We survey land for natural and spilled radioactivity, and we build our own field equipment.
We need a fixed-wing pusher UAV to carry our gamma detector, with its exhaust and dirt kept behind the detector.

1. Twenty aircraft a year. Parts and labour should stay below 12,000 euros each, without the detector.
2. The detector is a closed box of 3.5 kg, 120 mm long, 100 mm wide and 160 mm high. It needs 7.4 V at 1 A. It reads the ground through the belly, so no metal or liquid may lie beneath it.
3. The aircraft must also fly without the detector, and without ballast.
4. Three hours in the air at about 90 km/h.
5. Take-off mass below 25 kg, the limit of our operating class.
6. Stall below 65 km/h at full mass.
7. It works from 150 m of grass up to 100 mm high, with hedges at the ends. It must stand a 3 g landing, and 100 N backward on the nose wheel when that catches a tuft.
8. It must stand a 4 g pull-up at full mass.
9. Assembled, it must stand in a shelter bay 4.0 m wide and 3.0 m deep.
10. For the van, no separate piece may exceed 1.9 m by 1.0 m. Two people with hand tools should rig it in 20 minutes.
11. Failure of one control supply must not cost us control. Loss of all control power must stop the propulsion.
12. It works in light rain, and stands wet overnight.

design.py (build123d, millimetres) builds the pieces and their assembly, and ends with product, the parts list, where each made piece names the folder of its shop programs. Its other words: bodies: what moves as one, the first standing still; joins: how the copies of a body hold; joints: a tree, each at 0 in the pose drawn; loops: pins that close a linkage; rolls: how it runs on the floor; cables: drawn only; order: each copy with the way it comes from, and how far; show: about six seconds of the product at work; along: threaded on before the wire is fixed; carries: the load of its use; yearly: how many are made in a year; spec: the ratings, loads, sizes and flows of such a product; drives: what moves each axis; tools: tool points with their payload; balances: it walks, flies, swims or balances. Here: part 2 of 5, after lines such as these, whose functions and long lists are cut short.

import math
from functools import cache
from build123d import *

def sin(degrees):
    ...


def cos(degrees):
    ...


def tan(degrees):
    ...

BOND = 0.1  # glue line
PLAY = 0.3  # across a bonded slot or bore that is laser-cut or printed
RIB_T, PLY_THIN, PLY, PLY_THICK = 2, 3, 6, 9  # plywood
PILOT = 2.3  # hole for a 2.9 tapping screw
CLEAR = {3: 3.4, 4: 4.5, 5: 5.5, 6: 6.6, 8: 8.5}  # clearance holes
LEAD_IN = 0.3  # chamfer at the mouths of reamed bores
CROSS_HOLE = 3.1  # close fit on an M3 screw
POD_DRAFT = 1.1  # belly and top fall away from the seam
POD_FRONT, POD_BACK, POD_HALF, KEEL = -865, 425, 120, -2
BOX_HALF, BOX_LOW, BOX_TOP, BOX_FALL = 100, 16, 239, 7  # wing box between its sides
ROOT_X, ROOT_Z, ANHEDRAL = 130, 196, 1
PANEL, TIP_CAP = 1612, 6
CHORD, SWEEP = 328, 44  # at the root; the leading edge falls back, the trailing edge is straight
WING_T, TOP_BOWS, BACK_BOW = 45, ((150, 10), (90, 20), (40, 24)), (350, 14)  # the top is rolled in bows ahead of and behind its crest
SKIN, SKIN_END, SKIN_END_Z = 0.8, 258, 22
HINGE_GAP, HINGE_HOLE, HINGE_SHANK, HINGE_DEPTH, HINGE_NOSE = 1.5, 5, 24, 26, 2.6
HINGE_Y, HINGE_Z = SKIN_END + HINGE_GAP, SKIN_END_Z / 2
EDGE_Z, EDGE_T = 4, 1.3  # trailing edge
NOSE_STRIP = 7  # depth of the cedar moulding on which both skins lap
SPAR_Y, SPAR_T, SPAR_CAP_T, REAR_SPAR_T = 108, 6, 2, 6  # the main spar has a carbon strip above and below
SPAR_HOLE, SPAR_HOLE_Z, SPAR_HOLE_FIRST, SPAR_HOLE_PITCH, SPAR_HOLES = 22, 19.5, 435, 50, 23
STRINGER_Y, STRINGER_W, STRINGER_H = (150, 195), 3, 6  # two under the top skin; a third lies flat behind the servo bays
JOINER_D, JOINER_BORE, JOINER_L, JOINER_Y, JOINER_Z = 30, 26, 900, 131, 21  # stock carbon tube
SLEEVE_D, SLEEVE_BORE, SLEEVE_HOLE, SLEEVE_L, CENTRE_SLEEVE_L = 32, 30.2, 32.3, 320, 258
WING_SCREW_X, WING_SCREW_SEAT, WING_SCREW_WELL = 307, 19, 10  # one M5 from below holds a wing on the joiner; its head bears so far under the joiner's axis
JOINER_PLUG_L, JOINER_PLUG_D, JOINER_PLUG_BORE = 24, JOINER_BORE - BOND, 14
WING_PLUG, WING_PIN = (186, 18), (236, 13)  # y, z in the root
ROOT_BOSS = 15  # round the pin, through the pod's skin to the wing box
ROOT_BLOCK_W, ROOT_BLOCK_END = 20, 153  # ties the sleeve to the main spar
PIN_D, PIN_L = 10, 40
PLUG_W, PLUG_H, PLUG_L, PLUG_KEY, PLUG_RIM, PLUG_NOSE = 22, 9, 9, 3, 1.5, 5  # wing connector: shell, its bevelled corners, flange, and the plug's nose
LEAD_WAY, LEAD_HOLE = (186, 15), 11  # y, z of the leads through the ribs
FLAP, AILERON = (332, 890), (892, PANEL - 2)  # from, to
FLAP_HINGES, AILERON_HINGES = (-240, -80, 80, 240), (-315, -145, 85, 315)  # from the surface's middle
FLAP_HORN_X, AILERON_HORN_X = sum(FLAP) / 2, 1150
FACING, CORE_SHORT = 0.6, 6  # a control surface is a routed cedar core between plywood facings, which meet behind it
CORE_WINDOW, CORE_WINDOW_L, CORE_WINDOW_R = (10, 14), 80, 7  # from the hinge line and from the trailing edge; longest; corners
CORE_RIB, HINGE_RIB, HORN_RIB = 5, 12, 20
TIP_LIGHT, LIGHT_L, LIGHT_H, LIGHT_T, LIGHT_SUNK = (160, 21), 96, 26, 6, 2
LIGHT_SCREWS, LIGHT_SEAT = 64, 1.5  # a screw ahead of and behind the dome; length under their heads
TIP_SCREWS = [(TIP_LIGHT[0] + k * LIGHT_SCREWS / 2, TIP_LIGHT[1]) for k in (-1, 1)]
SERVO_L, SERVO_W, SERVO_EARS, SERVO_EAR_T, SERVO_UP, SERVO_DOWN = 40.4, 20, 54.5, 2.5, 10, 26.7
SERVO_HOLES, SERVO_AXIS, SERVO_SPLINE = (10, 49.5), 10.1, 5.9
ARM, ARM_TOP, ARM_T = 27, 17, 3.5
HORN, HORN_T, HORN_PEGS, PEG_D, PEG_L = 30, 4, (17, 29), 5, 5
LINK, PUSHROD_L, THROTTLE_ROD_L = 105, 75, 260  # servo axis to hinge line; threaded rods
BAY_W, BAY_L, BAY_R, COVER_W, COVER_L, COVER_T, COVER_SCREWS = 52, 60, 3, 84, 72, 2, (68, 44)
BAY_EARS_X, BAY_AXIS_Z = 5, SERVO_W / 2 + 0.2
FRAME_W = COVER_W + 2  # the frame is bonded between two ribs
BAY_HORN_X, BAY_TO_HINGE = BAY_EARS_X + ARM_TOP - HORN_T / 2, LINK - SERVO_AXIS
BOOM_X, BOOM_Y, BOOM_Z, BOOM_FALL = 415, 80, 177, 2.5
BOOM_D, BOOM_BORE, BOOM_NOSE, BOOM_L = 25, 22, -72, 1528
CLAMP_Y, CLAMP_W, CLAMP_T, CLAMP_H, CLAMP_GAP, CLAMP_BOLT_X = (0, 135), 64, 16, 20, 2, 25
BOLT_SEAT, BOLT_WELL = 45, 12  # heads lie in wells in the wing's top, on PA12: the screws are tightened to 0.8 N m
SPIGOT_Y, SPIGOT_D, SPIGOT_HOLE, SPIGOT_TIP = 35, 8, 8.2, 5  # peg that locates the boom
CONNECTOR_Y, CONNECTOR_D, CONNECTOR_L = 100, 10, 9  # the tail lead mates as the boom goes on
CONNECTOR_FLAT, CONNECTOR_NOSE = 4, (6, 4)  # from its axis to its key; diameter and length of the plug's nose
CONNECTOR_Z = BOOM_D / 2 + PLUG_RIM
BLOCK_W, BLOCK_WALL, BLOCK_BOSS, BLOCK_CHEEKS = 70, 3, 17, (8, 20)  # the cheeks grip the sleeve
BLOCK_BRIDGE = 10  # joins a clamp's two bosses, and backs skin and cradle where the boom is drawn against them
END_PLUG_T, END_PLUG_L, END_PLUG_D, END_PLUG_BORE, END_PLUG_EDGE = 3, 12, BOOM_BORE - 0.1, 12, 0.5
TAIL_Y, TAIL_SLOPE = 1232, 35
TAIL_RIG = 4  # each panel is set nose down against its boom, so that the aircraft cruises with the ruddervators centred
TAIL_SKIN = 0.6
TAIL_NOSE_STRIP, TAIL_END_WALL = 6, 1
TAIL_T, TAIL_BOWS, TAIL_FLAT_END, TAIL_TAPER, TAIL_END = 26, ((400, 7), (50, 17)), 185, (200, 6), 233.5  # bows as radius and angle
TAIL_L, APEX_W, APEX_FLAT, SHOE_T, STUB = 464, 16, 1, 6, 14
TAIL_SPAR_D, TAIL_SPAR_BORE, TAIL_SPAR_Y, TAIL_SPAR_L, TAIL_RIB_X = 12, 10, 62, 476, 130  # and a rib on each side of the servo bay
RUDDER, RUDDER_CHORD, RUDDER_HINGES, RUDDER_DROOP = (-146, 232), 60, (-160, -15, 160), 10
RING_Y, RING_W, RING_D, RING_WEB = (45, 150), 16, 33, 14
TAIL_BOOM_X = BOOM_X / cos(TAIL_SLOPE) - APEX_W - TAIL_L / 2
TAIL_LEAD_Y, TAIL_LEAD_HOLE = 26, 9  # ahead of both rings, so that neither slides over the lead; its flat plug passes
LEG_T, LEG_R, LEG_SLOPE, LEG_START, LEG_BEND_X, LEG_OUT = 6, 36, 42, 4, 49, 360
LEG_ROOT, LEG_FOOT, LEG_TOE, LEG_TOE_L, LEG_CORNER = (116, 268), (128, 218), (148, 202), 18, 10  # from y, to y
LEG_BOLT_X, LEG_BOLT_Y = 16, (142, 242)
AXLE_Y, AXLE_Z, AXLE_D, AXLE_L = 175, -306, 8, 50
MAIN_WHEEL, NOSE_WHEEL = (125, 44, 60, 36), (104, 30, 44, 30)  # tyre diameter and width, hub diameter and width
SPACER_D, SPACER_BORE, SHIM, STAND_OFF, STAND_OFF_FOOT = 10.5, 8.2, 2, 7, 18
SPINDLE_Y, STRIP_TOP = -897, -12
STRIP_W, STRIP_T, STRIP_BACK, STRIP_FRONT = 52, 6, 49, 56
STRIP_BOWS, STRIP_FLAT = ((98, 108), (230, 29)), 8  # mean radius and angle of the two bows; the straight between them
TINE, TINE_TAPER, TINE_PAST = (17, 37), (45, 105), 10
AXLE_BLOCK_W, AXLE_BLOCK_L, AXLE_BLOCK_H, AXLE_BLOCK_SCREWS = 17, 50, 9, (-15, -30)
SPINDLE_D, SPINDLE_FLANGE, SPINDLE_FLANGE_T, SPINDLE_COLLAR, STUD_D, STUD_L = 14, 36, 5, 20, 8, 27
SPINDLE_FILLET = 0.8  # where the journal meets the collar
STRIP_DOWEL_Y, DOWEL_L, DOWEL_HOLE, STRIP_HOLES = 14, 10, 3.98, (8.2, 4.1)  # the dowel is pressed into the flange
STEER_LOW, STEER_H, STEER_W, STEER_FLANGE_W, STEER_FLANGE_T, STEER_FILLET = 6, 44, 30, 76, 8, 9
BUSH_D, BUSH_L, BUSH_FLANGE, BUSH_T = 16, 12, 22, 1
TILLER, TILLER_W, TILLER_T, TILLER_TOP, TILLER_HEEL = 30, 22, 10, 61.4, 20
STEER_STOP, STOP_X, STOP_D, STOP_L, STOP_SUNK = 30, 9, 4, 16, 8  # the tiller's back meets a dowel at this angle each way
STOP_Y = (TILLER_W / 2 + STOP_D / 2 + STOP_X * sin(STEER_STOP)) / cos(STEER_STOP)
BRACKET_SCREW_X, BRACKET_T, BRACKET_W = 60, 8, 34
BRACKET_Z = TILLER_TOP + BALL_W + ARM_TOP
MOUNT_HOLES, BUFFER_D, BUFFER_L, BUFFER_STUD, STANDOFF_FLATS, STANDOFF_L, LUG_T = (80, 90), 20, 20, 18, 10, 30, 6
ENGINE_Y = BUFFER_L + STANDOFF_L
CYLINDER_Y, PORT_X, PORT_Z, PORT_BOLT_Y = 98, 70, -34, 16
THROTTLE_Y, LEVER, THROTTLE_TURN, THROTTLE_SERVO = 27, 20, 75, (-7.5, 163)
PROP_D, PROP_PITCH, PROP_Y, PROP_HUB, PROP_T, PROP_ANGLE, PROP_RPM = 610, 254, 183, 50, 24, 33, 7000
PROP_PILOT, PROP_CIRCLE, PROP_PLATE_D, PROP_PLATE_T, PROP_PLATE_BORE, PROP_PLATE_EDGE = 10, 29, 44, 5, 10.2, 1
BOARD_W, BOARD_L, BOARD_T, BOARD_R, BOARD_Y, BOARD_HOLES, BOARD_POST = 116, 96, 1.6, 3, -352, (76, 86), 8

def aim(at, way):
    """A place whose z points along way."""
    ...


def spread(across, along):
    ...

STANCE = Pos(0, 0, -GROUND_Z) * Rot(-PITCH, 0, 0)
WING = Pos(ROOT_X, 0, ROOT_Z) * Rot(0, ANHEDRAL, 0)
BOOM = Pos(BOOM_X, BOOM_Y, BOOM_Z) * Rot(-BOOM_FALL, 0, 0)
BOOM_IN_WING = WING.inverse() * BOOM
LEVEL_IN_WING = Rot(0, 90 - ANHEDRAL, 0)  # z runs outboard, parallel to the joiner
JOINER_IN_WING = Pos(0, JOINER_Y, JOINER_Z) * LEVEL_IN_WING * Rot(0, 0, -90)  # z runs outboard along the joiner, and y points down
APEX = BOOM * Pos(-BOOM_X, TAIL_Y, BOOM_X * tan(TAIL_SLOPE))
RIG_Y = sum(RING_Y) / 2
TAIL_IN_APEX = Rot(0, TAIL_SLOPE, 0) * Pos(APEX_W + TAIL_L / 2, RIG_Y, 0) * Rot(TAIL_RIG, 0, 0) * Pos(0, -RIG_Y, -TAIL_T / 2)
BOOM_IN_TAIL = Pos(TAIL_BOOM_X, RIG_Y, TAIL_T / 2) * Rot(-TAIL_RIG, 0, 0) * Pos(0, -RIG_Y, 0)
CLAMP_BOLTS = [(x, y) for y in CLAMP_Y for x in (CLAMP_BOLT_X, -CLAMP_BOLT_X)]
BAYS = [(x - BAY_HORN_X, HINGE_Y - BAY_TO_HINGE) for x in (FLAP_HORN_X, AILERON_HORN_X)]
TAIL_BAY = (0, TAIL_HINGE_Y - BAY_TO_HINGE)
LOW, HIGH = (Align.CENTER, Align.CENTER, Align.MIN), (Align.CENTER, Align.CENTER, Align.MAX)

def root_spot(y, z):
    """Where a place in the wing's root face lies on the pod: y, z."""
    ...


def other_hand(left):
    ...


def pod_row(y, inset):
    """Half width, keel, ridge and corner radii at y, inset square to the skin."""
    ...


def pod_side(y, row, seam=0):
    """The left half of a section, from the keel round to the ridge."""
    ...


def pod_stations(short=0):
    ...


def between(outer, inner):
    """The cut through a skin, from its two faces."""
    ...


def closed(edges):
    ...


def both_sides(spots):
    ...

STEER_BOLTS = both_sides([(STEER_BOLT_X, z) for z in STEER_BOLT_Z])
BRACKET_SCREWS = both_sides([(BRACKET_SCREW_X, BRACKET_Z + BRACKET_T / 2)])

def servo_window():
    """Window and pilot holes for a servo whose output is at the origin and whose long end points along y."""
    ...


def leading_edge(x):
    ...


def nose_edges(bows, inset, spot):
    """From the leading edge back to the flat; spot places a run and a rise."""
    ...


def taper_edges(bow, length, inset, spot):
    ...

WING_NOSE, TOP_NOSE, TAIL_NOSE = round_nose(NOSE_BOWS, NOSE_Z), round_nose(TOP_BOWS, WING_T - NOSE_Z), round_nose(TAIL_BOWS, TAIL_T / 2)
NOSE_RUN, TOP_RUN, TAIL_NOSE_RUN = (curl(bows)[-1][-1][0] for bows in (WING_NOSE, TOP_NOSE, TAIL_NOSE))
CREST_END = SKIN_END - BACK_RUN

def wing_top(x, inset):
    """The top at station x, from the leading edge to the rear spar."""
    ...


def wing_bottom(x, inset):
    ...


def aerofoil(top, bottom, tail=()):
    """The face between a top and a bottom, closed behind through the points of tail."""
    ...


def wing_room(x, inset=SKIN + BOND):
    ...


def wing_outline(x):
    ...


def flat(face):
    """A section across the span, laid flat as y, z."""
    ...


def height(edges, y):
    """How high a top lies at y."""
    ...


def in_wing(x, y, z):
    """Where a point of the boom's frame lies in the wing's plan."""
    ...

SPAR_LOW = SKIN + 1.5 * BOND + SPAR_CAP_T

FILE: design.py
SPAR_FRONT, SPAR_BACK, RIB_END = SPAR_Y - (SPAR_T + BOND) / 2, SPAR_Y + (SPAR_T + BOND) / 2, SKIN_END - REAR_SPAR_T - BOND / 2  # glue lines
SPAR_SPAN = (PLY_THICK + 0.5, PANEL - PLY - 0.5)
SPAR_L = round(SPAR_SPAN[1] - SPAR_SPAN[0])
SPAR_HOLE_SPOTS = [(SPAR_HOLE_FIRST + k * SPAR_HOLE_PITCH, SPAR_HOLE_Z) for k in range(SPAR_HOLES)]
TOP_HOLES = [(*in_wing(x, y, BOLT_SEAT + 10), BOLT_WELL) for x, y in CLAMP_BOLTS]
WING_SCREW = JOINER_IN_WING * aim((0, WING_SCREW_SEAT, WING_SCREW_X), (0, 1, 0))
WING_SCREW_SPOT = (WING_SCREW.position.X, WING_SCREW.position.Y)
BOTTOM_HOLES = [*[(*in_wing(x, y, 17), 7) for x, y in CLAMP_BOLTS], (*in_wing(0, CONNECTOR_Y, 18), CONNECTOR_D + 1), (*WING_SCREW_SPOT, WING_SCREW_WELL + 0.5)]


def cover_holes(bays):
    return [(x + dx, y + dy, CLEAR[3]) for x, y in bays for dx, dy in spread(*COVER_SCREWS)]


def skin(side, thickness, stations, holes=(), bays=()):
    with BuildPart() as shell:
        loft([between(side(x, 0), side(x, thickness)) for x in stations], ruled=True)
        if holes:
            with BuildSketch():
                for x, y, d in holes:
                    with Locations((x, y)):
                        Circle(d / 2)
                for spot in bays:
                    with Locations(spot):
                        RectangleRounded(BAY_W, BAY_L, BAY_R)
            extrude(amount=60, both=True, mode=Mode.SUBTRACT)
    return shell.part


def make_top_skin_left():
    return skin(wing_top, SKIN, (0, PANEL), TOP_HOLES)


def make_top_skin_right():
    return other_hand(make_top_skin_left())


def make_bottom_skin_left():
    return skin(wing_bottom, SKIN, (0, PANEL), BOTTOM_HOLES + cover_holes(BAYS), BAYS)


def make_bottom_skin_right():
    return other_hand(make_bottom_skin_left())


def spar_corners():
    deep = [height(wing_top(x, SKIN + BOND), SPAR_FRONT) - SPAR_LOW - SPAR_CAP_T - BOND / 2 for x in SPAR_SPAN]
    return [(SPAR_SPAN[0], 0), (SPAR_SPAN[1], 0), (SPAR_SPAN[1], round(deep[1], 1)), (SPAR_SPAN[0], round(deep[0], 1))]


def make_main_spar():
    with BuildPart() as spar:
        with BuildSketch(Plane.YZ):
            Polygon(*spar_corners(), align=None)
            with Locations(*SPAR_HOLE_SPOTS):
                Circle(SPAR_HOLE / 2, mode=Mode.SUBTRACT)
        extrude(amount=SPAR_T / 2, both=True)
    return spar.part


def make_spar_cap():
    with BuildPart() as cap:
        Box(SPAR_T, SPAR_L, SPAR_CAP_T, align=(Align.CENTER, Align.MIN, Align.MIN))
    return cap.part


def between_stations(section, start, end):
    """The part of a flat section from one y to another."""
    with BuildSketch() as cut:
        add(section)
        with Locations(((start + end) / 2, 0)):
            Rectangle(end - start, 4 * WING_T, mode=Mode.INTERSECT)
    return cut.sketch


def nose_moulding(section, depth, length):
    with BuildPart() as moulding:
        with BuildSketch(Plane.YZ):
            add(between_stations(section, 0, depth))
        extrude(amount=length / 2, both=True)
    return moulding.part


def make_nose_strip():
    return nose_moulding(flat(wing_room(0)), NOSE_STRIP, SPAR_L)


def top_stringer(y):
    """The middle of its top, as y and z, and the skin's slope there."""
    return y, height(wing_top(0, SKIN + BOND), y), -math.degrees(math.asin((y - CREST_END) / BACK_BOW[0]))


LOW_STRINGER_Y = BAYS[0][1] + (COVER_L + BOND + STRINGER_H) / 2


def make_stringer():
    with BuildPart() as stringer:
        Box(SPAR_L, STRINGER_W, STRINGER_H, align=HIGH)
    return stringer.part


def stringer_notches():
    with BuildSketch() as notches:
        for y, z, slope in map(top_stringer, STRINGER_Y):
            with Locations(Pos(y, z) * Rot(0, 0, slope)):
                Rectangle(STRINGER_W + BOND, 2 * STRINGER_H + BOND)
        with Locations((LOW_STRINGER_Y, SKIN + BOND)):
            Rectangle(STRINGER_H + BOND, 2 * STRINGER_W + BOND)
    return notches.sketch


def strip(corners, length, hinges):
    """A bevelled wooden strip along x, centred, with the hinge line as its axis."""
    with BuildPart() as wood:
        with BuildSketch(Plane.YZ):
            Polygon(*corners, align=None)
        extrude(amount=length / 2, both=True)
        with Locations(*[aim((x, 0, 0), (0, -1, 0)) for x in hinges]):
            Hole(HINGE_HOLE / 2, HINGE_DEPTH)
    return wood.part


def underside(corners, y):
    (y0, z0), (y1, z1) = corners[1:3]
    return z0 + (z1 - z0) * (y - y0) / (y1 - y0)


def flank(section, top):
    """A control surface's top or underside: a place at its front edge with y along it and z upward, and its width."""
    (y0, z0), (y1, z1) = (section[4], section[3]) if top else section[1:3]
    return Pos(0, y0, z0) * Rot(math.degrees(math.atan2(z1 - z0, y1 - y0)), 0, 0), math.hypot(y1 - y0, z1 - z0)


def core_corners(section):
    """What is left between the facings."""
    corners = []
    for top in (False, True):
        (place, width), deep = flank(section, top), (FACING + BOND / 2) * (-1 if top else 1)
        corners += [tuple((place * Pos(0, y, deep)).position)[1:] for y in (0, width - CORE_SHORT)][:: -1 if top else 1]
    return [section[0], *corners, section[5]]


def core_windows(section, length, hinges, pegs):
    """Middle and size of each window, on the underside; wood is left at the ends, the hinges and the horn."""
    front, back = CORE_WINDOW[0] - section[1][0], flank(section, False)[1] - CORE_WINDOW[1]
    ribs, windows = sorted([(-length / 2, 2 * CORE_RIB), (length / 2, 2 * CORE_RIB), (pegs, HORN_RIB), *[(x, HINGE_RIB) for x in hinges]]), []
    for (a, a_wide), (b, b_wide) in zip(ribs, ribs[1:]):
        start, clear = a + a_wide / 2, b - a - (a_wide + b_wide) / 2
        count = math.ceil(clear / CORE_WINDOW_L)
        pitch = (clear + CORE_RIB) / count
        windows += [((start + (k + 0.5) * pitch - CORE_RIB / 2, (front + back) / 2), (pitch - CORE_RIB, back - front)) for k in range(count)]
    return windows


def surface_core(section, length, hinges, pegs):
    """It lies flat on its lower facing, whose front edge is the x axis."""
    with BuildPart() as core:
        wood = strip(core_corners(section), length, hinges)
        with Locations(flank(section, False)[0].inverse()):
            add(wood)
            with Locations(*[(pegs, y, underside(section, y) + PEG_L + 1) for y in HORN_PEGS]):
                Cylinder(PEG_D / 2, 2 * PEG_L, align=HIGH, mode=Mode.SUBTRACT)
        with BuildSketch():
            for middle, size in core_windows(section, length, hinges, pegs):
                with Locations(middle):
                    RectangleRounded(*size, CORE_WINDOW_R)
        extrude(amount=SKIN_END_Z, mode=Mode.SUBTRACT)
    return core.part


def make_facing(build, top):
    """Its middle plane is z = 0, so the lower one, turned over, serves the other side too."""
    section, length, _, pegs = build
    place, width = flank(section, top)
    with BuildPart() as sheet:
        with BuildSketch():
            Rectangle(length, width, align=(Align.CENTER, Align.MIN))
            if not top:
                with Locations(*[(pegs, (place.inverse() * Pos(0, y, underside(section, y))).position.Y) for y in HORN_PEGS]):
                    Circle((PEG_D + PLAY) / 2, mode=Mode.SUBTRACT)
        extrude(amount=FACING / 2, both=True)
    return sheet.part


def rear_spar_corners():
    top, low = wing_top(0, SKIN + BOND), SKIN + BOND - HINGE_Z
    high = [round(height(top, y) - HINGE_Z, 1) for y in (SKIN_END, SKIN_END - REAR_SPAR_T)]
    return [(-HINGE_GAP - REAR_SPAR_T, low), (-HINGE_GAP, low), (-HINGE_GAP, high[0]), (-HINGE_GAP - REAR_SPAR_T, high[1])]


EDGE = [(CHORD - HINGE_Y, EDGE_Z - HINGE_Z + k * EDGE_T / 2) for k in (-1, 1)]
SURFACE = [(HINGE_GAP, -HINGE_NOSE), (6.5, -10.5), *EDGE, (3.5, 9.8), (HINGE_GAP, HINGE_NOSE)]  # bevelled for 35 down and 20 up
FIXED_EDGE = [(-HINGE_GAP, -HINGE_Z), *EDGE, (-HINGE_GAP, HINGE_Z)]
FIXED_EDGE_L = FLAP[0] - 2
FIXED_EDGE_WALL, FIXED_EDGE_CELLS = 1, 5
REAR_SPAR_SPAN = (PLY_THICK, PANEL - PLY)
REAR_SPAR_HINGES = [sum(span) / 2 + x - sum(REAR_SPAR_SPAN) / 2 for span, hinges in ((FLAP, FLAP_HINGES), (AILERON, AILERON_HINGES)) for x in hinges]
AILERON_PEGS = AILERON_HORN_X - sum(AILERON) / 2
FLAP_BUILD, AILERON_BUILD = (SURFACE, FLAP[1] - FLAP[0], FLAP_HINGES, 0), (SURFACE, AILERON[1] - AILERON[0], AILERON_HINGES, AILERON_PEGS)


def make_rear_spar_left():
    return strip(rear_spar_corners(), REAR_SPAR_SPAN[1] - REAR_SPAR_SPAN[0], REAR_SPAR_HINGES)


def make_rear_spar_right():
    return other_hand(make_rear_spar_left())


def make_fixed_edge():
    """Hollow, with its cells open toward the rear spar."""
    pitch = (FIXED_EDGE_L - FIXED_EDGE_WALL) / FIXED_EDGE_CELLS
    with BuildPart() as edge:
        with BuildSketch(Plane.YZ):
            Polygon(*FIXED_EDGE, align=None)
        extrude(amount=FIXED_EDGE_L / 2, both=True)
        with BuildSketch(*[Plane.YZ.offset(pitch * (k - (FIXED_EDGE_CELLS - 1) / 2)) for k in range(FIXED_EDGE_CELLS)]):
            (front, low), (back, end), _, (_, high) = FIXED_EDGE
            wall, share = FIXED_EDGE_WALL, 0.9
            y, z0, z1 = front + share * (back - front), low + share * (end - low), high + share * (end + EDGE_T - high)
            Polygon((front, low + wall), (y, z0 + wall), (y, z1 - wall), (front, high - wall), align=None)
        extrude(amount=(pitch - FIXED_EDGE_WALL) / 2, both=True, mode=Mode.SUBTRACT)
    return edge.part


def make_flap():
    return surface_core(*FLAP_BUILD)


def make_aileron_left():
    return surface_core(*AILERON_BUILD)


def make_aileron_right():
    return other_hand(make_aileron_left())


def connector_shell(more=0):
    """The wing connector's outline, long side along x; two bevelled corners key it."""
    with BuildSketch() as shell:
        Rectangle(PLUG_W, PLUG_H)
        chamfer(shell.vertices().group_by(Axis.X)[-1], PLUG_KEY)
        if more:
            offset(amount=more, kind=Kind.INTERSECTION)
    return shell.sketch


def make_root_rib():
    with BuildPart() as rib:
        with BuildSketch(Plane.YZ):
            add(flat(wing_room(PLY_THICK)))
            for (y, z), d in (((JOINER_Y, JOINER_Z), SLEEVE_HOLE), (WING_PIN, PIN_D + PLAY)):
                with Locations((y, z + PLY_THICK / 2 * tan(ANHEDRAL))):
                    Circle(d / 2, mode=Mode.SUBTRACT)
            with Locations(WING_PLUG):
                add(connector_shell(BOND / 2), mode=Mode.SUBTRACT)
            with Locations((62, 21)):
                SlotOverall(72, 24, mode=Mode.SUBTRACT)
        extrude(amount=PLY_THICK / 2, both=True)
    return rib.part


def make_tip_rib():
    with BuildPart() as rib:
        with BuildSketch(Plane.YZ):
            add(flat(wing_room(PANEL)))
            with Locations(*TIP_SCREWS):
                Circle(PILOT / 2, mode=Mode.SUBTRACT)
            with Locations(TIP_LIGHT, (TIP_LIGHT[0] - LIGHT_SCREWS, TIP_LIGHT[1])):
                SlotOverall(LIGHT_SCREWS - 18, 24, mode=Mode.SUBTRACT)
        extrude(amount=PLY / 2, both=True)
    return rib.part


def make_nose_rib(x):
    start = leading_edge(x + RIB_T / 2) + NOSE_STRIP + BOND / 2
    with BuildPart() as rib:
        with BuildSketch(Plane.YZ):
            add(between_stations(flat(wing_room(x + RIB_T / 2)), start, SPAR_FRONT))
            with Locations(((start + SPAR_FRONT) / 2 + 3, 19)):
                SlotOverall(SPAR_FRONT - start - 20, 22, mode=Mode.SUBTRACT)
        extrude(amount=RIB_T / 2, both=True)
    return rib.part


def make_rear_rib(sleeve_x=None):
    """All have one outline. The two inboard ones grip the sleeve, which rises along the span."""
    with BuildPart() as rib:
        with BuildSketch(Plane.YZ):
            add(between_stations(flat(wing_room(0)), SPAR_BACK, RIB_END))
            add(stringer_notches(), mode=Mode.SUBTRACT)
            with Locations((JOINER_Y, JOINER_Z + (sleeve_x or 0) * tan(ANHEDRAL))):
                Circle(SLEEVE_HOLE / 2 if sleeve_x else 14, mode=Mode.SUBTRACT)
            with Locations((LEAD_WAY[0], LEAD_WAY[1] + 1.5)):
                SlotOverall(56, 18, mode=Mode.SUBTRACT)
            with Locations((232, 14)):
                SlotOverall(24, 14, mode=Mode.SUBTRACT)
        extrude(amount=RIB_T / 2, both=True)
    return rib.part


def boom_block(front):
    """Ahead of or behind the main spar: it carries a boom clamp's screws, and the rear one ends the sleeve and seats the wing's screw."""
    middle, wall = BOOM_X - ROOT_X, BLOCK_WALL
    inner, outer = middle - BLOCK_W / 2, middle + BLOCK_W / 2
    bolts = [BOOM_IN_WING * Pos(x, y, 0) for x, y in (CLAMP_BOLTS[:2] if front else CLAMP_BOLTS[2:])]
    boss_y = bolts[0].position.Y + 1.5
    start, end = (leading_edge(outer) + NOSE_STRIP + BOND / 2, SPAR_FRONT) if front else (SPAR_BACK, RIB_END)
    web = ROOT_BLOCK_END + wall
    pockets = [(start, end, wall, wall)] if front else [(start, web, *BLOCK_CHEEKS), (web - wall, end, wall, wall)]
    with BuildPart() as block:
        loft([wing_room(x) for x in (inner, outer)], ruled=True)
        with Locations((middle, (start + end) / 2)):
            Box(BLOCK_W, end - start, 4 * WING_T, mode=Mode.INTERSECT)
        with BuildSketch():
            for ahead, behind, inboard, outboard in pockets:
                with Locations((middle + (inboard - outboard) / 2, (ahead + behind) / 2)):
                    RectangleRounded(BLOCK_W - inboard - outboard, behind - ahead - 2 * wall, 2)
            with Locations(*[(b.position.X, boss_y) for b in bolts]):
                Circle(BLOCK_BOSS / 2, mode=Mode.SUBTRACT)
            with Locations((middle, boss_y)):
                Rectangle(2 * CLAMP_BOLT_X, BLOCK_BRIDGE, mode=Mode.SUBTRACT)
        extrude(amount=60, mode=Mode.SUBTRACT)
        with Locations(*[b * Pos(0, 0, BOLT_SEAT) for b in bolts]):
            Cylinder(BOLT_WELL / 2 - 0.5, 30, align=LOW, mode=Mode.SUBTRACT)
            Hole(CLEAR[5] / 2)
        if not front:
            with BuildSketch(Plane.YZ):
                add(stringer_notches())
            extrude(amount=outer + 1, mode=Mode.SUBTRACT)
            with Locations(JOINER_IN_WING):
                Cylinder(SLEEVE_HOLE / 2, outer + 1, align=LOW, mode=Mode.SUBTRACT)
            with Locations(WING_SCREW):
                Hole(CLEAR[5] / 2, WING_SCREW_SEAT)
                Cylinder(WING_SCREW_WELL / 2, WING_SCREW_SEAT, align=LOW, mode=Mode.SUBTRACT)
            with Locations(aim((middle, *LEAD_WAY), (1, 0, 0))):
                Hole(LEAD_HOLE / 2)
    return block.part


def make_root_block_left():
    """Hands the joiner's force at the root on to the main spar."""
    with BuildPart() as block:
        with BuildSketch(Plane.YZ.offset(PLY_THICK + BOND / 2)):
            add(between_stations(flat(wing_room(0)), SPAR_BACK, ROOT_BLOCK_END + BLOCK_WALL))
            add(stringer_notches(), mode=Mode.SUBTRACT)
        extrude(amount=ROOT_BLOCK_W)
        with Locations(JOINER_IN_WING):
            Cylinder(SLEEVE_HOLE / 2, SLEEVE_L, align=LOW, mode=Mode.SUBTRACT)
    return block.part


def make_root_block_right():
    return other_hand(make_root_block_left())


def make_front_block_left():
    return boom_block(True)


def make_front_block_right():
    return other_hand(boom_block(True))


def make_rear_block_left():
    return boom_block(False)


def make_rear_block_right():
    return other_hand(boom_block(False))


@cache
def make_root_fairing_left():
    """Fills between the pod's round shoulder and the flat wing root, and seats pin and connector."""
    stations = [y for y in pod_stations() if -100 < y]
    pod = Solid.make_loft([closed(pod_side(y, pod_row(y, -BOND))).outer_wire() for y in stations]).moved(WING.inverse())
    with BuildPart() as fairing:
        extrude(wing_outline(0), amount=50, dir=(-1, 0, 0))
        with BuildSketch(Plane.YZ.offset(-2)):  # hollow from the pod's side
            add(flat(wing_room(0, 2)))
            for spot, r in (((JOINER_Y, JOINER_Z), 24), (WING_PIN, 8)):
                with Locations(spot):
                    Circle(r, mode=Mode.SUBTRACT)
            with Locations(WING_PLUG):
                add(connector_shell(PLUG_RIM + 2.5), mode=Mode.SUBTRACT)
        extrude(amount=-50, mode=Mode.SUBTRACT)
        add(pod, mode=Mode.SUBTRACT)
        with Locations(WING.inverse() * Pos(BOX_HALF, *root_spot(*WING_PIN)) * Rot(0, 90, 0)):
            Cylinder(ROOT_BOSS / 2, ROOT_X - BOX_HALF - 1, align=LOW)
        for spot, d in (((JOINER_Y, JOINER_Z), SLEEVE_HOLE), (WING_PIN, PIN_D + PLAY)):
            with Locations(Pos(0, *spot) * LEVEL_IN_WING):
                Hole(d / 2)
        for more, depth in ((BOND / 2, 20), (PLUG_RIM + 0.5, 2 * PLUG_RIM)):  # the socket's window, and a recess for both flanges
            with BuildSketch(Plane.YZ):
                with Locations(WING_PLUG):
                    add(connector_shell(more))
            extrude(amount=-depth, mode=Mode.SUBTRACT)
    return fairing.part


def make_root_fairing_right():
    return other_hand(make_root_fairing_left())


def make_tip_cap_left():
    with BuildPart() as cap:
        with BuildSketch(Plane.YZ):
            add(flat(wing_outline(PANEL)))
        extrude(amount=TIP_CAP)
        with BuildSketch(Plane.YZ):  # hollow
            add(flat(wing_room(PANEL, 2)))
            with Locations(*TIP_SCREWS):
                Circle(5.5, mode=Mode.SUBTRACT)
        extrude(amount=TIP_CAP - LIGHT_SUNK - 1.5, mode=Mode.SUBTRACT)
        with BuildSketch(Plane.YZ.offset(TIP_CAP)):
            with Locations(TIP_LIGHT):
                SlotOverall(LIGHT_L + PLAY, LIGHT_H + PLAY)
        extrude(amount=-LIGHT_SUNK, mode=Mode.SUBTRACT)
        with Locations(*[aim((TIP_CAP, *spot), (1, 0, 0)) for spot in TIP_SCREWS]):
            Hole(PILOT / 2)
        with Locations(aim((TIP_CAP, *TIP_LIGHT), (1, 0, 0))):
            Hole(LEAD_HOLE / 2)
    return cap.part


def make_tip_cap_right():
    return other_hand(make_tip_cap_left())


def make_joiner_plug():
    """Bonded in an end of the joiner, and tapped for the wing's screw."""
    with BuildPart() as plug:
        Cylinder(JOINER_PLUG_D / 2, JOINER_PLUG_L)
        chamfer(plug.edges().filter_by(GeomType.CIRCLE), END_PLUG_EDGE)
        Hole(JOINER_PLUG_BORE / 2)
        with Locations(aim((0, 0, 0), (0, 1, 0))):
            Cylinder(5 / 2, JOINER_PLUG_D, align=LOW, mode=Mode.SUBTRACT)  # M5
    return plug.part


# ---------------------------------------------------------------- servo bays


def make_servo_frame():
    with BuildPart() as frame:
        with BuildSketch():
            RectangleRounded(FRAME_W, COVER_L, 2)
            RectangleRounded(BAY_W, BAY_L, BAY_R, mode=Mode.SUBTRACT)
            with Locations(*spread(*COVER_SCREWS)):
                Circle(PILOT / 2, mode=Mode.SUBTRACT)
        extrude(amount=PLY)
    return frame.part


def make_servo_cover_left():
    """The servo lies on its side between two posts, and its arm reaches through the slot."""
    post_l, post_w = 9, 8.5
    with BuildPart() as cover:
        with BuildSketch():
            RectangleRounded(COVER_W, COVER_L, 6)
        extrude(amount=-COVER_T)
        chamfer(cover.edges().group_by(Axis.Z)[0], 1)
        with Locations(*[(BAY_EARS_X - post_l / 2, k * (SERVO_L + 0.5 + post_w) / 2) for k in (1, -1)]):
            Box(post_l, post_w, 2 * BAY_AXIS_Z, align=LOW)
        with Locations(*[aim((BAY_EARS_X, y, BAY_AXIS_Z + z), (1, 0, 0)) for z, y in spread(*SERVO_HOLES)]):
            Hole(PILOT / 2)
        with BuildSketch():
            with Locations((BAY_EARS_X + ARM_TOP - ARM_T / 2, -SERVO_AXIS)):
                RectangleRounded(ARM_T + 2, 32, 1.5)
            with Locations(*spread(*COVER_SCREWS)):
                Circle(CLEAR[3] / 2)
        extrude(amount=-COVER_T, mode=Mode.SUBTRACT)
    return cover.part


def make_servo_cover_right():
    return other_hand(make_servo_cover_left())


def horn(surface):
    """In the hinge line's frame: a foot with two pegs on the surface's underside, and a blade to the ball."""
    (y0, z0), (y1, z1) = [(y, underside(surface, y) - BOND / 2) for y in (HORN_PEGS[0] - 6, HORN_PEGS[1] + 6)]
    with BuildPart() as part:
        with BuildSketch(Plane.YZ):
            Polygon((y0, z0), (y0, z0 - 2), (y1, z1 - 2), (y1, z1), align=None)
        extrude(amount=6, both=True)
        with BuildSketch(Plane.YZ):
            Polygon((y0, z0 - 1), (-3.8, -HORN + 2.4), (2.6, -HORN - 3.6), (y1, z1 - 1), align=None)
            with Locations((0, -HORN)):
                Circle(4.6)
                Circle(CROSS_HOLE / 2, mode=Mode.SUBTRACT)
        extrude(amount=HORN_T / 2, both=True)
        with Locations(*[(0, y, underside(surface, y) - 1) for y in HORN_PEGS]):
            Cylinder((PEG_D - PLAY) / 2, PEG_L, align=LOW)
    return part.part


def make_wing_horn():
    return horn(SURFACE)


def make_tail_horn():
    return horn(RUDDER_SECTION)


# ---------------------------------------------------------------- booms and tail


def round_shell(diameter):
    """The boom connector's outline; a flat keys it."""
    with BuildSketch() as shell:
        Circle(diameter / 2)
        split(bisect_by=Plane.XZ.offset(CONNECTOR_D / 2 - CONNECTOR_FLAT - diameter / 2))
    return shell.sketch


def make_boom_cradle_left():
    """Bonded under the wing, in the boom's frame."""
    middle, length = sum(CLAMP_Y) / 2, CLAMP_Y[1] - CLAMP_Y[0] + CLAMP_T
    with BuildPart() as cradle:
        with BuildSketch(Plane.XY.offset(CLAMP_GAP / 2)):
            with Locations((0, middle)):
                Rectangle(BOOM_D + 6, length)
            with Locations(*[(0, y) for y in CLAMP_Y]):
                RectangleRounded(CLAMP_W, CLAMP_T, 2)
        extrude(amount=30)
        split(bisect_by=Plane(BOOM_IN_WING.inverse()), keep=Keep.BOTTOM)
        with Locations(aim((0, middle, 0), (0, 1, 0))):
            Cylinder(BOOM_D / 2, 2 * length, mode=Mode.SUBTRACT)
        with Locations((0, SPIGOT_Y, SPIGOT_TIP + 1)):
            Cylinder(SPIGOT_D / 2, BOOM_D / 2 - SPIGOT_TIP, align=LOW)
            Cone(SPIGOT_D / 2 - 1, SPIGOT_D / 2, 1, align=HIGH)
        extrude(round_shell(CONNECTOR_D + BOND).moved(Pos(0, CONNECTOR_Y)), amount=30, mode=Mode.SUBTRACT)
        with Locations((0, CONNECTOR_Y, 0)):  # seat of the socket's flange
            Cylinder(CONNECTOR_D / 2 + PLUG_RIM + 0.5, CONNECTOR_Z + PLUG_RIM, align=LOW, mode=Mode.SUBTRACT)
        with Locations(*[(x, y, 30) for x, y in CLAMP_BOLTS]):
            Hole(CLEAR[5] / 2)
    return cradle.part


def make_boom_cradle_right():
    return other_hand(make_boom_cradle_left())


def make_boom_clamp():
    with BuildPart() as clamp:
        with BuildSketch(Plane.XZ):
            with Locations((0, -(CLAMP_GAP + CLAMP_H) / 2)):
                RectangleRounded(CLAMP_W, CLAMP_H, 1.5)
            Circle(BOOM_D / 2, mode=Mode.SUBTRACT)
        extrude(amount=CLAMP_T / 2, both=True)
        with Locations(*both_sides([(CLAMP_BOLT_X, 0)])):
            Hole(5 / 2)  # M5
    return clamp.part


def make_boom_plug():
    with BuildPart() as plug:
        Cylinder(BOOM_D / 2, END_PLUG_T, align=LOW)
        Cylinder(END_PLUG_D / 2, END_PLUG_L, align=HIGH)
        chamfer(plug.edges().group_by(Axis.Z)[0] + plug.edges().group_by(Axis.Z)[-1], END_PLUG_EDGE)
        Hole(END_PLUG_BORE / 2)
    return plug.part


def tail_side(x, inset, way):
    """One flank of the symmetric tail section: a round nose, a flat middle, a tapering end."""

    def spot(y, rise):
        return x, y, TAIL_T / 2 + way * (TAIL_T / 2 - rise)

    nose = nose_edges(TAIL_NOSE, inset, lambda run, rise: spot(TAIL_NOSE_RUN - run, rise))
    end = taper_edges(TAIL_TAPER, TAIL_END - TAIL_FLAT_END, inset, lambda run, rise: spot(TAIL_FLAT_END + run, rise))
    return [*nose, Edge.make_line(spot(TAIL_NOSE_RUN, inset), spot(TAIL_FLAT_END, inset)), *end]


def tail_top(x, inset):
    return tail_side(x, inset, 1)


def tail_bottom(x, inset):
    return tail_side(x, inset, -1)


def tail_section(inset, start=-1, end=TAIL_END + 1):
    return between_stations(flat(aerofoil(tail_top(0, inset), tail_bottom(0, inset))), start, end)


TAIL_STATIONS = (-TAIL_L / 2, TAIL_L / 2)
TAIL_RIB_END = TAIL_END - REAR_SPAR_T - BOND / 2
RUDDER_SECTION = [(HINGE_GAP, -HINGE_NOSE), (4.2, -8.2), (RUDDER_CHORD, -EDGE_T / 2), (RUDDER_CHORD, EDGE_T / 2), (4.2, 8.2), (HINGE_GAP, HINGE_NOSE)]
RUDDER_PEGS = -BAY_HORN_X - sum(RUDDER) / 2
TAIL_SPAR_HINGES = [sum(RUDDER) / 2 + x for x in RUDDER_HINGES]
RUDDER_BUILD = (RUDDER_SECTION, RUDDER[1] - RUDDER[0], RUDDER_HINGES, RUDDER_PEGS)
TAIL_NOSE_STRIP_L = TAIL_L - 2 * STUB - 1


def make_tail_top_skin():
    return skin(tail_top, TAIL_SKIN, TAIL_STATIONS)


def make_tail_bottom_skin():
    return skin(tail_bottom, TAIL_SKIN, TAIL_STATIONS, cover_holes([TAIL_BAY]), [TAIL_BAY])


def make_tail_nose_strip():
    return nose_moulding(tail_section(TAIL_SKIN + BOND), TAIL_NOSE_STRIP, TAIL_NOSE_STRIP_L)


def make_tail_rib():
    with BuildPart() as rib:
        with BuildSketch(Plane.YZ):
            add(tail_section(TAIL_SKIN + BOND, TAIL_NOSE_STRIP + BOND / 2, TAIL_RIB_END))
            with Locations((TAIL_SPAR_Y, TAIL_T / 2)):
                Circle((TAIL_SPAR_D + PLAY) / 2, mode=Mode.SUBTRACT)
            for y, length, width in ((TAIL_LEAD_Y + 8, 32, 11), (TAIL_BAY[1], 120, 13)):
                with Locations((y, TAIL_T / 2)):
                    SlotOverall(length, width, mode=Mode.SUBTRACT)
        extrude(amount=RIB_T / 2, both=True)
    return rib.part


def tail_spar_corners():
    front, back = [round(height(tail_top(0, TAIL_SKIN + BOND), y) - TAIL_T / 2, 1) for y in (TAIL_END - REAR_SPAR_T, TAIL_END)]
    return [(-HINGE_GAP - REAR_SPAR_T, -front), (-HINGE_GAP, -back), (-HINGE_GAP, back), (-HINGE_GAP - REAR_SPAR_T, front)]


def make_tail_rear_spar_left():
    return strip(tail_spar_corners(), TAIL_L, TAIL_SPAR_HINGES)


def make_tail_rear_spar_right():
    return other_hand(make_tail_rear_spar_left())


def make_ruddervator_left():
    return surface_core(*RUDDER_BUILD)


def make_ruddervator_right():
    return other_hand(make_ruddervator_left())

def tail_end(way, length, hollow):
    """An end piece of a tail panel: the full section outside the skins, a hollow stub and a spar socket inside."""
    face = Plane.YZ.offset(way * TAIL_L / 2)
    with BuildPart() as end:
        with BuildSketch(face):
            add(tail_section(0))
        extrude(amount=length, dir=(way, 0, 0))
        with BuildSketch(face):
            add(tail_section(TAIL_SKIN + BOND, end=TAIL_RIB_END))
        extrude(amount=STUB, dir=(-way, 0, 0))
        with BuildSketch(face.offset(way * hollow)):
            add(tail_section(TAIL_SKIN + BOND + TAIL_END_WALL, end=TAIL_RIB_END - TAIL_END_WALL))
            with Locations((TAIL_SPAR_Y, TAIL_T / 2)):
                Rectangle(TAIL_SPAR_D + 5, TAIL_T, mode=Mode.SUBTRACT)
                Circle((TAIL_SPAR_D + PLAY) / 2)
        extrude(amount=hollow + STUB, dir=(-way, 0, 0), mode=Mode.SUBTRACT)
    return end.part


def make_tail_apex():
    with BuildPart() as apex:
        add(tail_end(-1, 2 * APEX_W, 2 * APEX_W).moved(TAIL_IN_APEX))
        split(bisect_by=Plane.YZ)
        split(bisect_by=Plane((0, RIG_Y, TAIL_T / 2 / cos(TAIL_SLOPE) - APEX_FLAT), z_dir=(0, -tan(TAIL_RIG), cos(TAIL_SLOPE))), keep=Keep.BOTTOM)
        mirror(about=Plane.YZ)
    return apex.part


RING_LUG_X, RING_LUG_T = RING_D / 2 + 3, 10


@cache
def make_tail_shoe_left():
    """The front ring is pinned to the boom by a cross bolt whose lock nut is only snug; the rear one is slit and clamps it."""
    reach = TAIL_BOOM_X - TAIL_L / 2 - SHOE_T
    with BuildPart() as rings:  # on the boom's axis
        for y in RING_Y:
            with Locations(aim((0, y, 0), (0, 1, 0))):
                Cylinder(RING_D / 2, RING_W)
            with Locations((-reach / 2, y, 0)):
                Box(reach, RING_W, RING_WEB)
        with Locations((0, RING_Y[0], 0)):
            Cylinder(5, RING_D + 1)
            Cylinder(4.2 / 2, 2 * RING_D, mode=Mode.SUBTRACT)
        with Locations((RING_LUG_X - 1, RING_Y[1], 0)):
            Box(12, RING_W - 4, RING_LUG_T)
            Box(20, RING_W, 2, mode=Mode.SUBTRACT)
        with Locations((RING_LUG_X, RING_Y[1], 0)):
            Cylinder(CLEAR[3] / 2, RING_LUG_T, mode=Mode.SUBTRACT)
        with Locations(aim((0, 0, 0), (0, 1, 0))):
            Cylinder((BOOM_D + PLAY) / 2, 2 * TAIL_END, mode=Mode.SUBTRACT)
    with BuildPart() as shoe:
        add(tail_end(1, SHOE_T, SHOE_T / 2))
        with Locations(aim((TAIL_L / 2, TAIL_LEAD_Y, TAIL_T / 2 + 2), (1, 0, 0))):
            Hole(TAIL_LEAD_HOLE / 2)
        add(rings.part.moved(BOOM_IN_TAIL))
    return shoe.part


def make_tail_shoe_right():
    return other_hand(make_tail_shoe_left())


# ---------------------------------------------------------------- landing gear

LEG_PLACE = Pos(0, 0, KEEL) * Rot(0, -POD_DRAFT, 0)  # the leg's root lies on the belly
LEG_BENDS = (LEG_SLOPE + POD_DRAFT, 90 - LEG_SLOPE)


def bowed(place, radius, angle):
    """Where a strip goes on after a bow downward: x along it, z out of its top, radius to its top."""
    return place * Pos(0, 0, -radius) * Rot(0, angle, 0) * Pos(0, 0, radius)


def leg_runs():
    """The leaf's start and length, and the foot's start and length to the axle."""
    leaf = bowed(Pos(LEG_BEND_X, 0, 0), LEG_R + LEG_T, LEG_BENDS[0])
    leaf_l = (LEG_OUT - (LEG_PLACE * bowed(leaf, LEG_R + LEG_T, LEG_BENDS[1])).position.X) / cos(LEG_SLOPE)
    foot = bowed(leaf * Pos(leaf_l, 0, 0), LEG_R + LEG_T, LEG_BENDS[1])
    return leaf, leaf_l, foot, (LEG_PLACE * foot).position.Z - AXLE_Z


def bow(place, edges, thickness, radius, angle):
    with BuildPart() as part:
        with BuildSketch(Plane(place * Location(Plane.YZ))):
            with Locations((sum(edges) / 2, -thickness / 2)):
                Rectangle(edges[1] - edges[0], thickness)
        revolve(axis=Axis((place * Pos(0, 0, -radius)).position, Plane(place).y_dir), revolution_arc=angle)
    return part.part


def leg_plates():
    """Root, leaf and foot, each in its own plane."""
    _, leaf_l, _, drop = leg_runs()
    with BuildSketch() as root:
        with Locations(((LEG_START + LEG_BEND_X) / 2, sum(LEG_ROOT) / 2)):
            Rectangle(LEG_BEND_X - LEG_START, LEG_ROOT[1] - LEG_ROOT[0])
        fillet(root.vertices().group_by(Axis.X)[0], LEG_CORNER)
        with Locations(*[(LEG_BOLT_X, y) for y in LEG_BOLT_Y]):
            Circle(CLEAR[6] / 2, mode=Mode.SUBTRACT)
    with BuildSketch() as leaf:
        Polygon((0, LEG_ROOT[0]), (leaf_l, LEG_FOOT[0]), (leaf_l, LEG_FOOT[1]), (0, LEG_ROOT[1]), align=None)
    with BuildSketch() as foot:
        Polygon((0, LEG_FOOT[0]), (drop + LEG_TOE_L, LEG_TOE[0]), (drop + LEG_TOE_L, LEG_TOE[1]), (0, LEG_FOOT[1]), align=None)
        fillet(foot.vertices().group_by(Axis.X)[-1], LEG_CORNER)
        with Locations((drop, AXLE_Y)):
            Circle(AXLE_D / 2, mode=Mode.SUBTRACT)
    return root.sketch, leaf.sketch, foot.sketch


def make_main_leg_left():
    leaf, leaf_l, foot, _ = leg_runs()
    with BuildPart() as leg:
        for place, plate in zip((Location(), leaf, foot), leg_plates()):
            with BuildSketch(Plane(place)):
                add(plate)
            extrude(amount=-LEG_T)
        add(bow(Pos(LEG_BEND_X, 0, 0), LEG_ROOT, LEG_T, LEG_R + LEG_T, LEG_BENDS[0]))
        add(bow(leaf * Pos(leaf_l, 0, 0), LEG_FOOT, LEG_T, LEG_R + LEG_T, LEG_BENDS[1]))
    return leg.part


def make_main_leg_right():
    return other_hand(make_main_leg_left())


STRIP_PLACE = Pos(0, SPINDLE_Y, STRIP_TOP) * Rot(0, 0, -90)  # x runs forward along the strip, y to the left


def strip_runs():
    """The starts of the straight between the bows and of the tine, and the tine's length to the axle."""
    between_bows = bowed(Pos(STRIP_FRONT, 0, 0), STRIP_BOWS[0][0] + STRIP_T / 2, STRIP_BOWS[0][1])
    tine = bowed(between_bows * Pos(STRIP_FLAT, 0, 0), STRIP_BOWS[1][0] + STRIP_T / 2, STRIP_BOWS[1][1])
    start, on = [(STANCE * STRIP_PLACE * tine * Pos(x, 0, -STRIP_T - AXLE_BLOCK_H)).position.Z for x in (0, 1)]
    return between_bows, tine, (NOSE_WHEEL[0] / 2 - start) / (on - start)


def strip_plates():
    """Head, short straight and tine, each in its own plane."""
    half, axle = STRIP_W / 2, strip_runs()[2]
    with BuildSketch() as head:
        with Locations(((STRIP_FRONT - STRIP_BACK) / 2, 0)):
            Rectangle(STRIP_FRONT + STRIP_BACK, STRIP_W)
        fillet(head.vertices().group_by(Axis.X)[0], 6)
        Circle(STRIP_HOLES[0] / 2, mode=Mode.SUBTRACT)
        with Locations((-STRIP_DOWEL_Y, 0)):
            Circle(STRIP_HOLES[1] / 2, mode=Mode.SUBTRACT)
    with BuildSketch() as straight:
        Rectangle(STRIP_FLAT, STRIP_W, align=(Align.MIN, Align.CENTER))
    with BuildSketch() as tine:
        Polygon((0, -half), (TINE_TAPER[0], -half), (TINE_TAPER[1], TINE[0]), (axle + TINE_PAST, TINE[0]), (axle + TINE_PAST, TINE[1]), (TINE_TAPER[1], TINE[1]), (TINE_TAPER[0], half), (0, half), align=None)
        fillet(tine.vertices().group_by(Axis.X)[-1], 4)
        fillet(tine.vertices().filter_by_position(Axis.X, 1, TINE_TAPER[1] + 1), 40)
        with Locations(*[(axle + x, TINE[0] + AXLE_BLOCK_W / 2) for x in AXLE_BLOCK_SCREWS]):
            Circle(CLEAR[4] / 2, mode=Mode.SUBTRACT)
    return head.sketch, straight.sketch, tine.sketch


def make_nose_leg():
    between_bows, tine, _ = strip_runs()
    with BuildPart() as leg:
        for place, plate in zip((Location(), between_bows, tine), strip_plates()):
            with BuildSketch(Plane(place)):
                add(plate)
            extrude(amount=-STRIP_T)
        for place, (radius, angle) in zip((Pos(STRIP_FRONT, 0, 0), between_bows * Pos(STRIP_FLAT, 0, 0)), STRIP_BOWS):
            add(bow(place, (-STRIP_W / 2, STRIP_W / 2), STRIP_T, radius + STRIP_T / 2, angle))
    return leg.part


AXLE_BLOCK_TAP = 8


def bore_mouths(part, diameter):
    return [e for e in part.edges().filter_by(GeomType.CIRCLE) if abs(2 * e.radius - diameter) < 0.001]


def make_axle_block():
    """The axle is its z axis, and its sole lies on the tine at +y."""
    h, back = AXLE_BLOCK_H, AXLE_BLOCK_H - AXLE_BLOCK_L
    with BuildPart() as block:
        with BuildSketch() as side:
            Polygon((back, h), (back, -3), (-h, -h), (h, -h), (h, h), align=None)
            fillet(side.vertices().group_by(Axis.Y)[0], 7)
        extrude(amount=AXLE_BLOCK_W)
        Hole(AXLE_D / 2)
        chamfer(bore_mouths(block, AXLE_D), LEAD_IN)
        with Locations(*[aim((x, h, AXLE_BLOCK_W / 2), (0, 1, 0)) for x in AXLE_BLOCK_SCREWS]):
            Hole(4 / 2, AXLE_BLOCK_TAP)  # M4
    return block.part


SPINDLE_SHOULDER, SPINDLE_TOP = STEER_LOW - BUSH_T - STRIP_TOP, TILLER_TOP - STRIP_TOP
SPINDLE_RUN, SPINDLE_EDGE = SPINDLE_D - 0.03, 0.8


def make_spindle():
    """z = 0 is the face that the nose leg bears on."""
    with BuildPart() as spindle:
        Cylinder(STUD_D / 2, STUD_L, align=HIGH)
        Cylinder(SPINDLE_FLANGE / 2, SPINDLE_FLANGE_T, align=LOW)
        Cylinder(SPINDLE_COLLAR / 2, SPINDLE_SHOULDER, align=LOW)
        Cylinder(SPINDLE_RUN / 2, SPINDLE_TOP, align=LOW)
        fillet(ShapeList(bore_mouths(spindle, SPINDLE_RUN)).sort_by(Axis.Z)[0], SPINDLE_FILLET)
        chamfer(spindle.edges().group_by(Axis.Z)[0] + spindle.edges().group_by(Axis.Z)[-1], SPINDLE_EDGE)
        with Locations((0, STRIP_DOWEL_Y, SPINDLE_FLANGE_T)):
            Hole(DOWEL_HOLE / 2)
        with Locations(aim((0, 0, SPINDLE_TOP - TILLER_T / 2), (0, 1, 0))):
            Cylinder(CROSS_HOLE / 2, SPINDLE_COLLAR, mode=Mode.SUBTRACT)
    return spindle.part


def make_steering_block():
    reach = POD_FRONT - SPINDLE_Y
    with BuildPart() as block:
        with BuildSketch() as plan:
            Circle(STEER_W / 2)
            Rectangle(STEER_W, reach, align=(Align.CENTER, Align.MIN))
            with Locations((0, reach - STEER_FLANGE_T / 2)):
                RectangleRounded(STEER_FLANGE_W, STEER_FLANGE_T, 2)
            fillet([v for v in plan.vertices() if abs(abs(v.X) - STEER_W / 2) < 0.01 and v.Y > 1], STEER_FILLET)
        extrude(amount=STEER_H)
        Hole(BUSH_D / 2)
        chamfer(bore_mouths(block, BUSH_D), LEAD_IN)
        with Locations(*[aim((x, reach, z - STEER_LOW), (0, 1, 0)) for x, z in STEER_BOLTS]):
            Hole(CLEAR[5] / 2)
        with Locations(*[(x, STOP_Y, STEER_H) for x in (STOP_X, -STOP_X)]):
            Hole(DOWEL_HOLE / 2, STOP_SUNK + 1)
    return block.part


def make_tiller():
    with BuildPart() as tiller:
        with BuildSketch() as plan:
            half, neck = TILLER_W / 2, Vector(TILLER - 3, 4)  # the neck clears the rod end at full lock
            Polygon((-TILLER_HEEL, 2), (-half, -half), (half, -half), (TILLER + 5, -4), (TILLER + 5, 4), neck, (TILLER_HEEL, half), (-TILLER_HEEL, half), align=None)
            fillet(plan.vertices().sort_by_distance(neck)[1:], 3)
            fillet(plan.vertices().sort_by_distance(neck)[0], 7)
        extrude(amount=-TILLER_T)
        Hole(SPINDLE_D / 2)
        chamfer(bore_mouths(tiller, SPINDLE_D), LEAD_IN)
        with Locations((TILLER, 0)):
            Hole(3 / 2)  # M3
        with Locations(aim((0, 0, -TILLER_T / 2), (0, 1, 0))):
            Cylinder(CROSS_HOLE / 2, TILLER_W, mode=Mode.SUBTRACT)
    return tiller.part


STEER_SERVO_PLACE = Pos(0, SPINDLE_Y + LINK, BRACKET_Z) * Rot(180, 0, 0)  # it hangs under the bracket, output down
BRACKET_FLANGE, BRACKET_SEAT = 7, 3  # thickness, and what is left of it under the screws' heads


def make_steering_bracket():
    end = SPINDLE_Y + LINK + 22
    with BuildPart() as bracket:
        with Locations((0, (POD_FRONT + end) / 2, BRACKET_Z)):
            Box(BRACKET_W, end - POD_FRONT, BRACKET_T, align=LOW)
        with BuildSketch(Plane.XZ.offset(-POD_FRONT)):
            with Locations((0, BRACKET_Z + BRACKET_T / 2)):
                RectangleRounded(2 * BRACKET_SCREW_X + 14, 24, 5)
        extrude(amount=BRACKET_FLANGE)
        with Locations(*[aim((x, POD_FRONT - BRACKET_FLANGE, z), (0, -1, 0)) for x, z in BRACKET_SCREWS]):
            CounterBoreHole(CLEAR[3] / 2, 3.5, BRACKET_FLANGE - BRACKET_SEAT)
        with BuildSketch(Plane(STEER_SERVO_PLACE)):
            add(servo_window())
        extrude(amount=-BRACKET_T, mode=Mode.SUBTRACT)
    return bracket.part


def tube(outside, bore, length):
    with BuildPart() as part:
        Cylinder(outside / 2, length, align=LOW)
        Hole(bore / 2)
    return part.part


def make_spacer(length):
    return tube(SPACER_D, SPACER_BORE, length)


STAND_OFF_LAND = 2  # straight length at each end


def make_wheel_stand_off():
    """z = 0 bears on the bearing's inner ring; the wide foot takes the axle's moment into the leg."""
    with BuildPart() as stand_off:
        with BuildSketch(Plane.XZ):
            bore, nose, foot = SPACER_BORE / 2, SPACER_D / 2, STAND_OFF_FOOT / 2
            Polygon((bore, 0), (nose, 0), (nose, STAND_OFF_LAND), (foot, STAND_OFF - STAND_OFF_LAND), (foot, STAND_OFF), (bore, STAND_OFF), align=None)
        revolve(axis=Axis.Z)
    return stand_off.part


PROP_BOLTS = [(PROP_CIRCLE / 2 * cos(a), PROP_CIRCLE / 2 * sin(a)) for a in (45, 135, 225, 315)]


def make_propeller_plate():
    with BuildPart() as plate:
        Cylinder(PROP_PLATE_D / 2, PROP_PLATE_T, align=LOW)
        chamfer(plate.edges().group_by(Axis.Z)[-1], PROP_PLATE_EDGE)
        Hole(PROP_PLATE_BORE / 2)
        with Locations(*PROP_BOLTS):
            Hole(CLEAR[5] / 2)
    return plate.part


def make_power_board():
    with BuildPart() as board:
        with BuildSketch():
            RectangleRounded(BOARD_W, BOARD_L, BOARD_R)
            with Locations(*spread(*BOARD_HOLES)):
                Circle(3.2 / 2, mode=Mode.SUBTRACT)
        extrude(amount=BOARD_T)
    return board.part


# ---------------------------------------------------------------- bought units


def make_boom_left():
    """In the boom's frame; drilled for the cradle's spigot, the connector, the shoe's cross bolt and the tail lead."""
    shoe = BOOM.inverse() * APEX * TAIL_IN_APEX * BOOM_IN_TAIL
    with BuildPart() as boom:
        with Locations(aim((0, BOOM_NOSE, 0), (0, 1, 0))):
            add(tube(BOOM_D, BOOM_BORE, BOOM_L))
        with Locations((0, SPIGOT_Y, 0)):
            Cylinder(SPIGOT_HOLE / 2, BOOM_D, align=LOW, mode=Mode.SUBTRACT)
        extrude(round_shell(CONNECTOR_D + BOND).moved(Pos(0, CONNECTOR_Y)), amount=BOOM_D, mode=Mode.SUBTRACT)
        with Locations(shoe * Pos(0, RING_Y[0], 0)):
            Cylinder(4.1 / 2, 2 * BOOM_D, mode=Mode.SUBTRACT)
        with Locations(shoe * aim((0, TAIL_LEAD_Y, 0), (-1, 0, 0))):
            Cylinder(TAIL_LEAD_HOLE / 2, BOOM_D, align=LOW, mode=Mode.SUBTRACT)
    return boom.part


def make_boom_right():
    return other_hand(make_boom_left())


def drilled_tube(outside, bore, length, stations):
    """Along z, with a hole for a wing's screw in its +y wall at each station."""
    with BuildPart() as part:
        add(tube(outside, bore, length))
        with Locations(*[aim((0, 0, z), (0, 1, 0)) for z in stations]):
            Cylinder(CLEAR[5] / 2, outside, align=LOW, mode=Mode.SUBTRACT)
    return part.part


SLEEVE_START = 0.4
JOINER_SCREW = ROOT_X + JOINER_Z * sin(ANHEDRAL) + WING_SCREW_X  # from the middle of the pod


def make_joiner():
    return drilled_tube(JOINER_D, JOINER_BORE, JOINER_L, [JOINER_L / 2 + k * JOINER_SCREW for k in (1, -1)])


def make_wing_sleeve():
    return drilled_tube(SLEEVE_D, SLEEVE_BORE, SLEEVE_L, [WING_SCREW_X - SLEEVE_START])


def make_incidence_pin():
    with BuildPart() as pin:
        Cylinder(PIN_D / 2, PIN_L, align=LOW)
        chamfer(pin.edges().filter_by(GeomType.CIRCLE), 1)
    return pin.part


def connector_half(shell, flange, nose, length, reach, plug):
    """The mating face is z = 0, with flange and shell below it. The plug's keyed nose shrouds the contacts, and the socket's mouth leads it in."""
    with BuildPart() as half:
        extrude(shell, amount=-length)
        extrude(flange, amount=-PLUG_RIM)
        if plug:
            extrude(nose, amount=reach)
            chamfer(half.edges().group_by(Axis.Z)[-1], 0.6)
        else:
            extrude(nose, amount=-reach - 0.5, mode=Mode.SUBTRACT)
            chamfer(half.faces().sort_by(Axis.Z)[-1].inner_wires()[0].edges(), 0.6)
    return half.part


def make_wing_connector(plug):
    """Its long side lies along y."""
    shell, flange, nose = (connector_shell(more).rotate(Axis.Z, 90) for more in (0, PLUG_RIM, -1.5 if plug else -1.4))
    return connector_half(shell, flange, nose, PLUG_L, PLUG_NOSE, plug)


def make_boom_connector(plug):
    shell, flange, nose = map(round_shell, (CONNECTOR_D, CONNECTOR_D + 2 * PLUG_RIM, CONNECTOR_NOSE[0] + (0 if plug else 2 * BOND)))
    return connector_half(shell, flange, nose, CONNECTOR_L, CONNECTOR_NOSE[1], plug)


def make_engine():
    """Opposed twin; y = 0 is the firewall, and the crankshaft is the y axis."""
    along = Plane.XZ
    with BuildPart() as engine:
        with BuildSketch(along.offset(-ENGINE_Y)):  # back plate with four lugs
            Circle(32)
            for x, z in spread(*MOUNT_HOLES)[:2]:
                SlotCenterPoint((0, 0), (x, z), 18)
            with Locations(*spread(*MOUNT_HOLES)):
                Circle(CLEAR[6] / 2, mode=Mode.SUBTRACT)
        extrude(amount=-LUG_T)
        with BuildSketch(Plane.XY):  # crankcase and nose bearing housing
            Polygon((0, ENGINE_Y), (30, ENGINE_Y), (30, 132), (20, 144), (18, PROP_Y - 18), (0, PROP_Y - 18), align=None)
        revolve(axis=Axis.Y)
        with Locations(aim((0, CYLINDER_Y, 0), (1, 0, 0))):
            Cylinder(22, 208)
            Cylinder(8, 244)  # spark plugs in their caps
        with BuildSketch(*[Plane.YZ.offset(hand * x - 1) for hand in (1, -1) for x in range(44, 105, 6)]):
            with Locations((CYLINDER_Y, 0)):
                RectangleRounded(62, 60, 14)
        extrude(amount=2)
        with Locations(*[(hand * PORT_X, CYLINDER_Y, PORT_Z) for hand in (1, -1)]):  # exhaust ports
            Box(18, 2 * PORT_BOLT_Y + 12, 24, align=LOW)
            Cylinder(6, 14, align=LOW, mode=Mode.SUBTRACT)
            with Locations((0, PORT_BOLT_Y), (0, -PORT_BOLT_Y)):
                Cylinder(5 / 2, 13, align=LOW, mode=Mode.SUBTRACT)
        with Locations((0, (ENGINE_Y + 15) / 2, 0)):  # carburettor with its intake and fuel nipple
            Box(30, ENGINE_Y - 15, 34)
        with Locations(aim((0, 15, 0), (0, -1, 0))):
            Cone(11, 14, 6, align=LOW)
            Cylinder(8, 14, mode=Mode.SUBTRACT)
        with Locations((-9, 42, 17)):
            Cylinder(2, 9, align=LOW)
        with Locations((0, THROTTLE_Y, 17)):
            Hole(5.1 / 2, 14)
        with Locations(aim((0, PROP_Y - 18, 0), (0, 1, 0))):
            Hole(15.1 / 2, 50)
    return engine.part
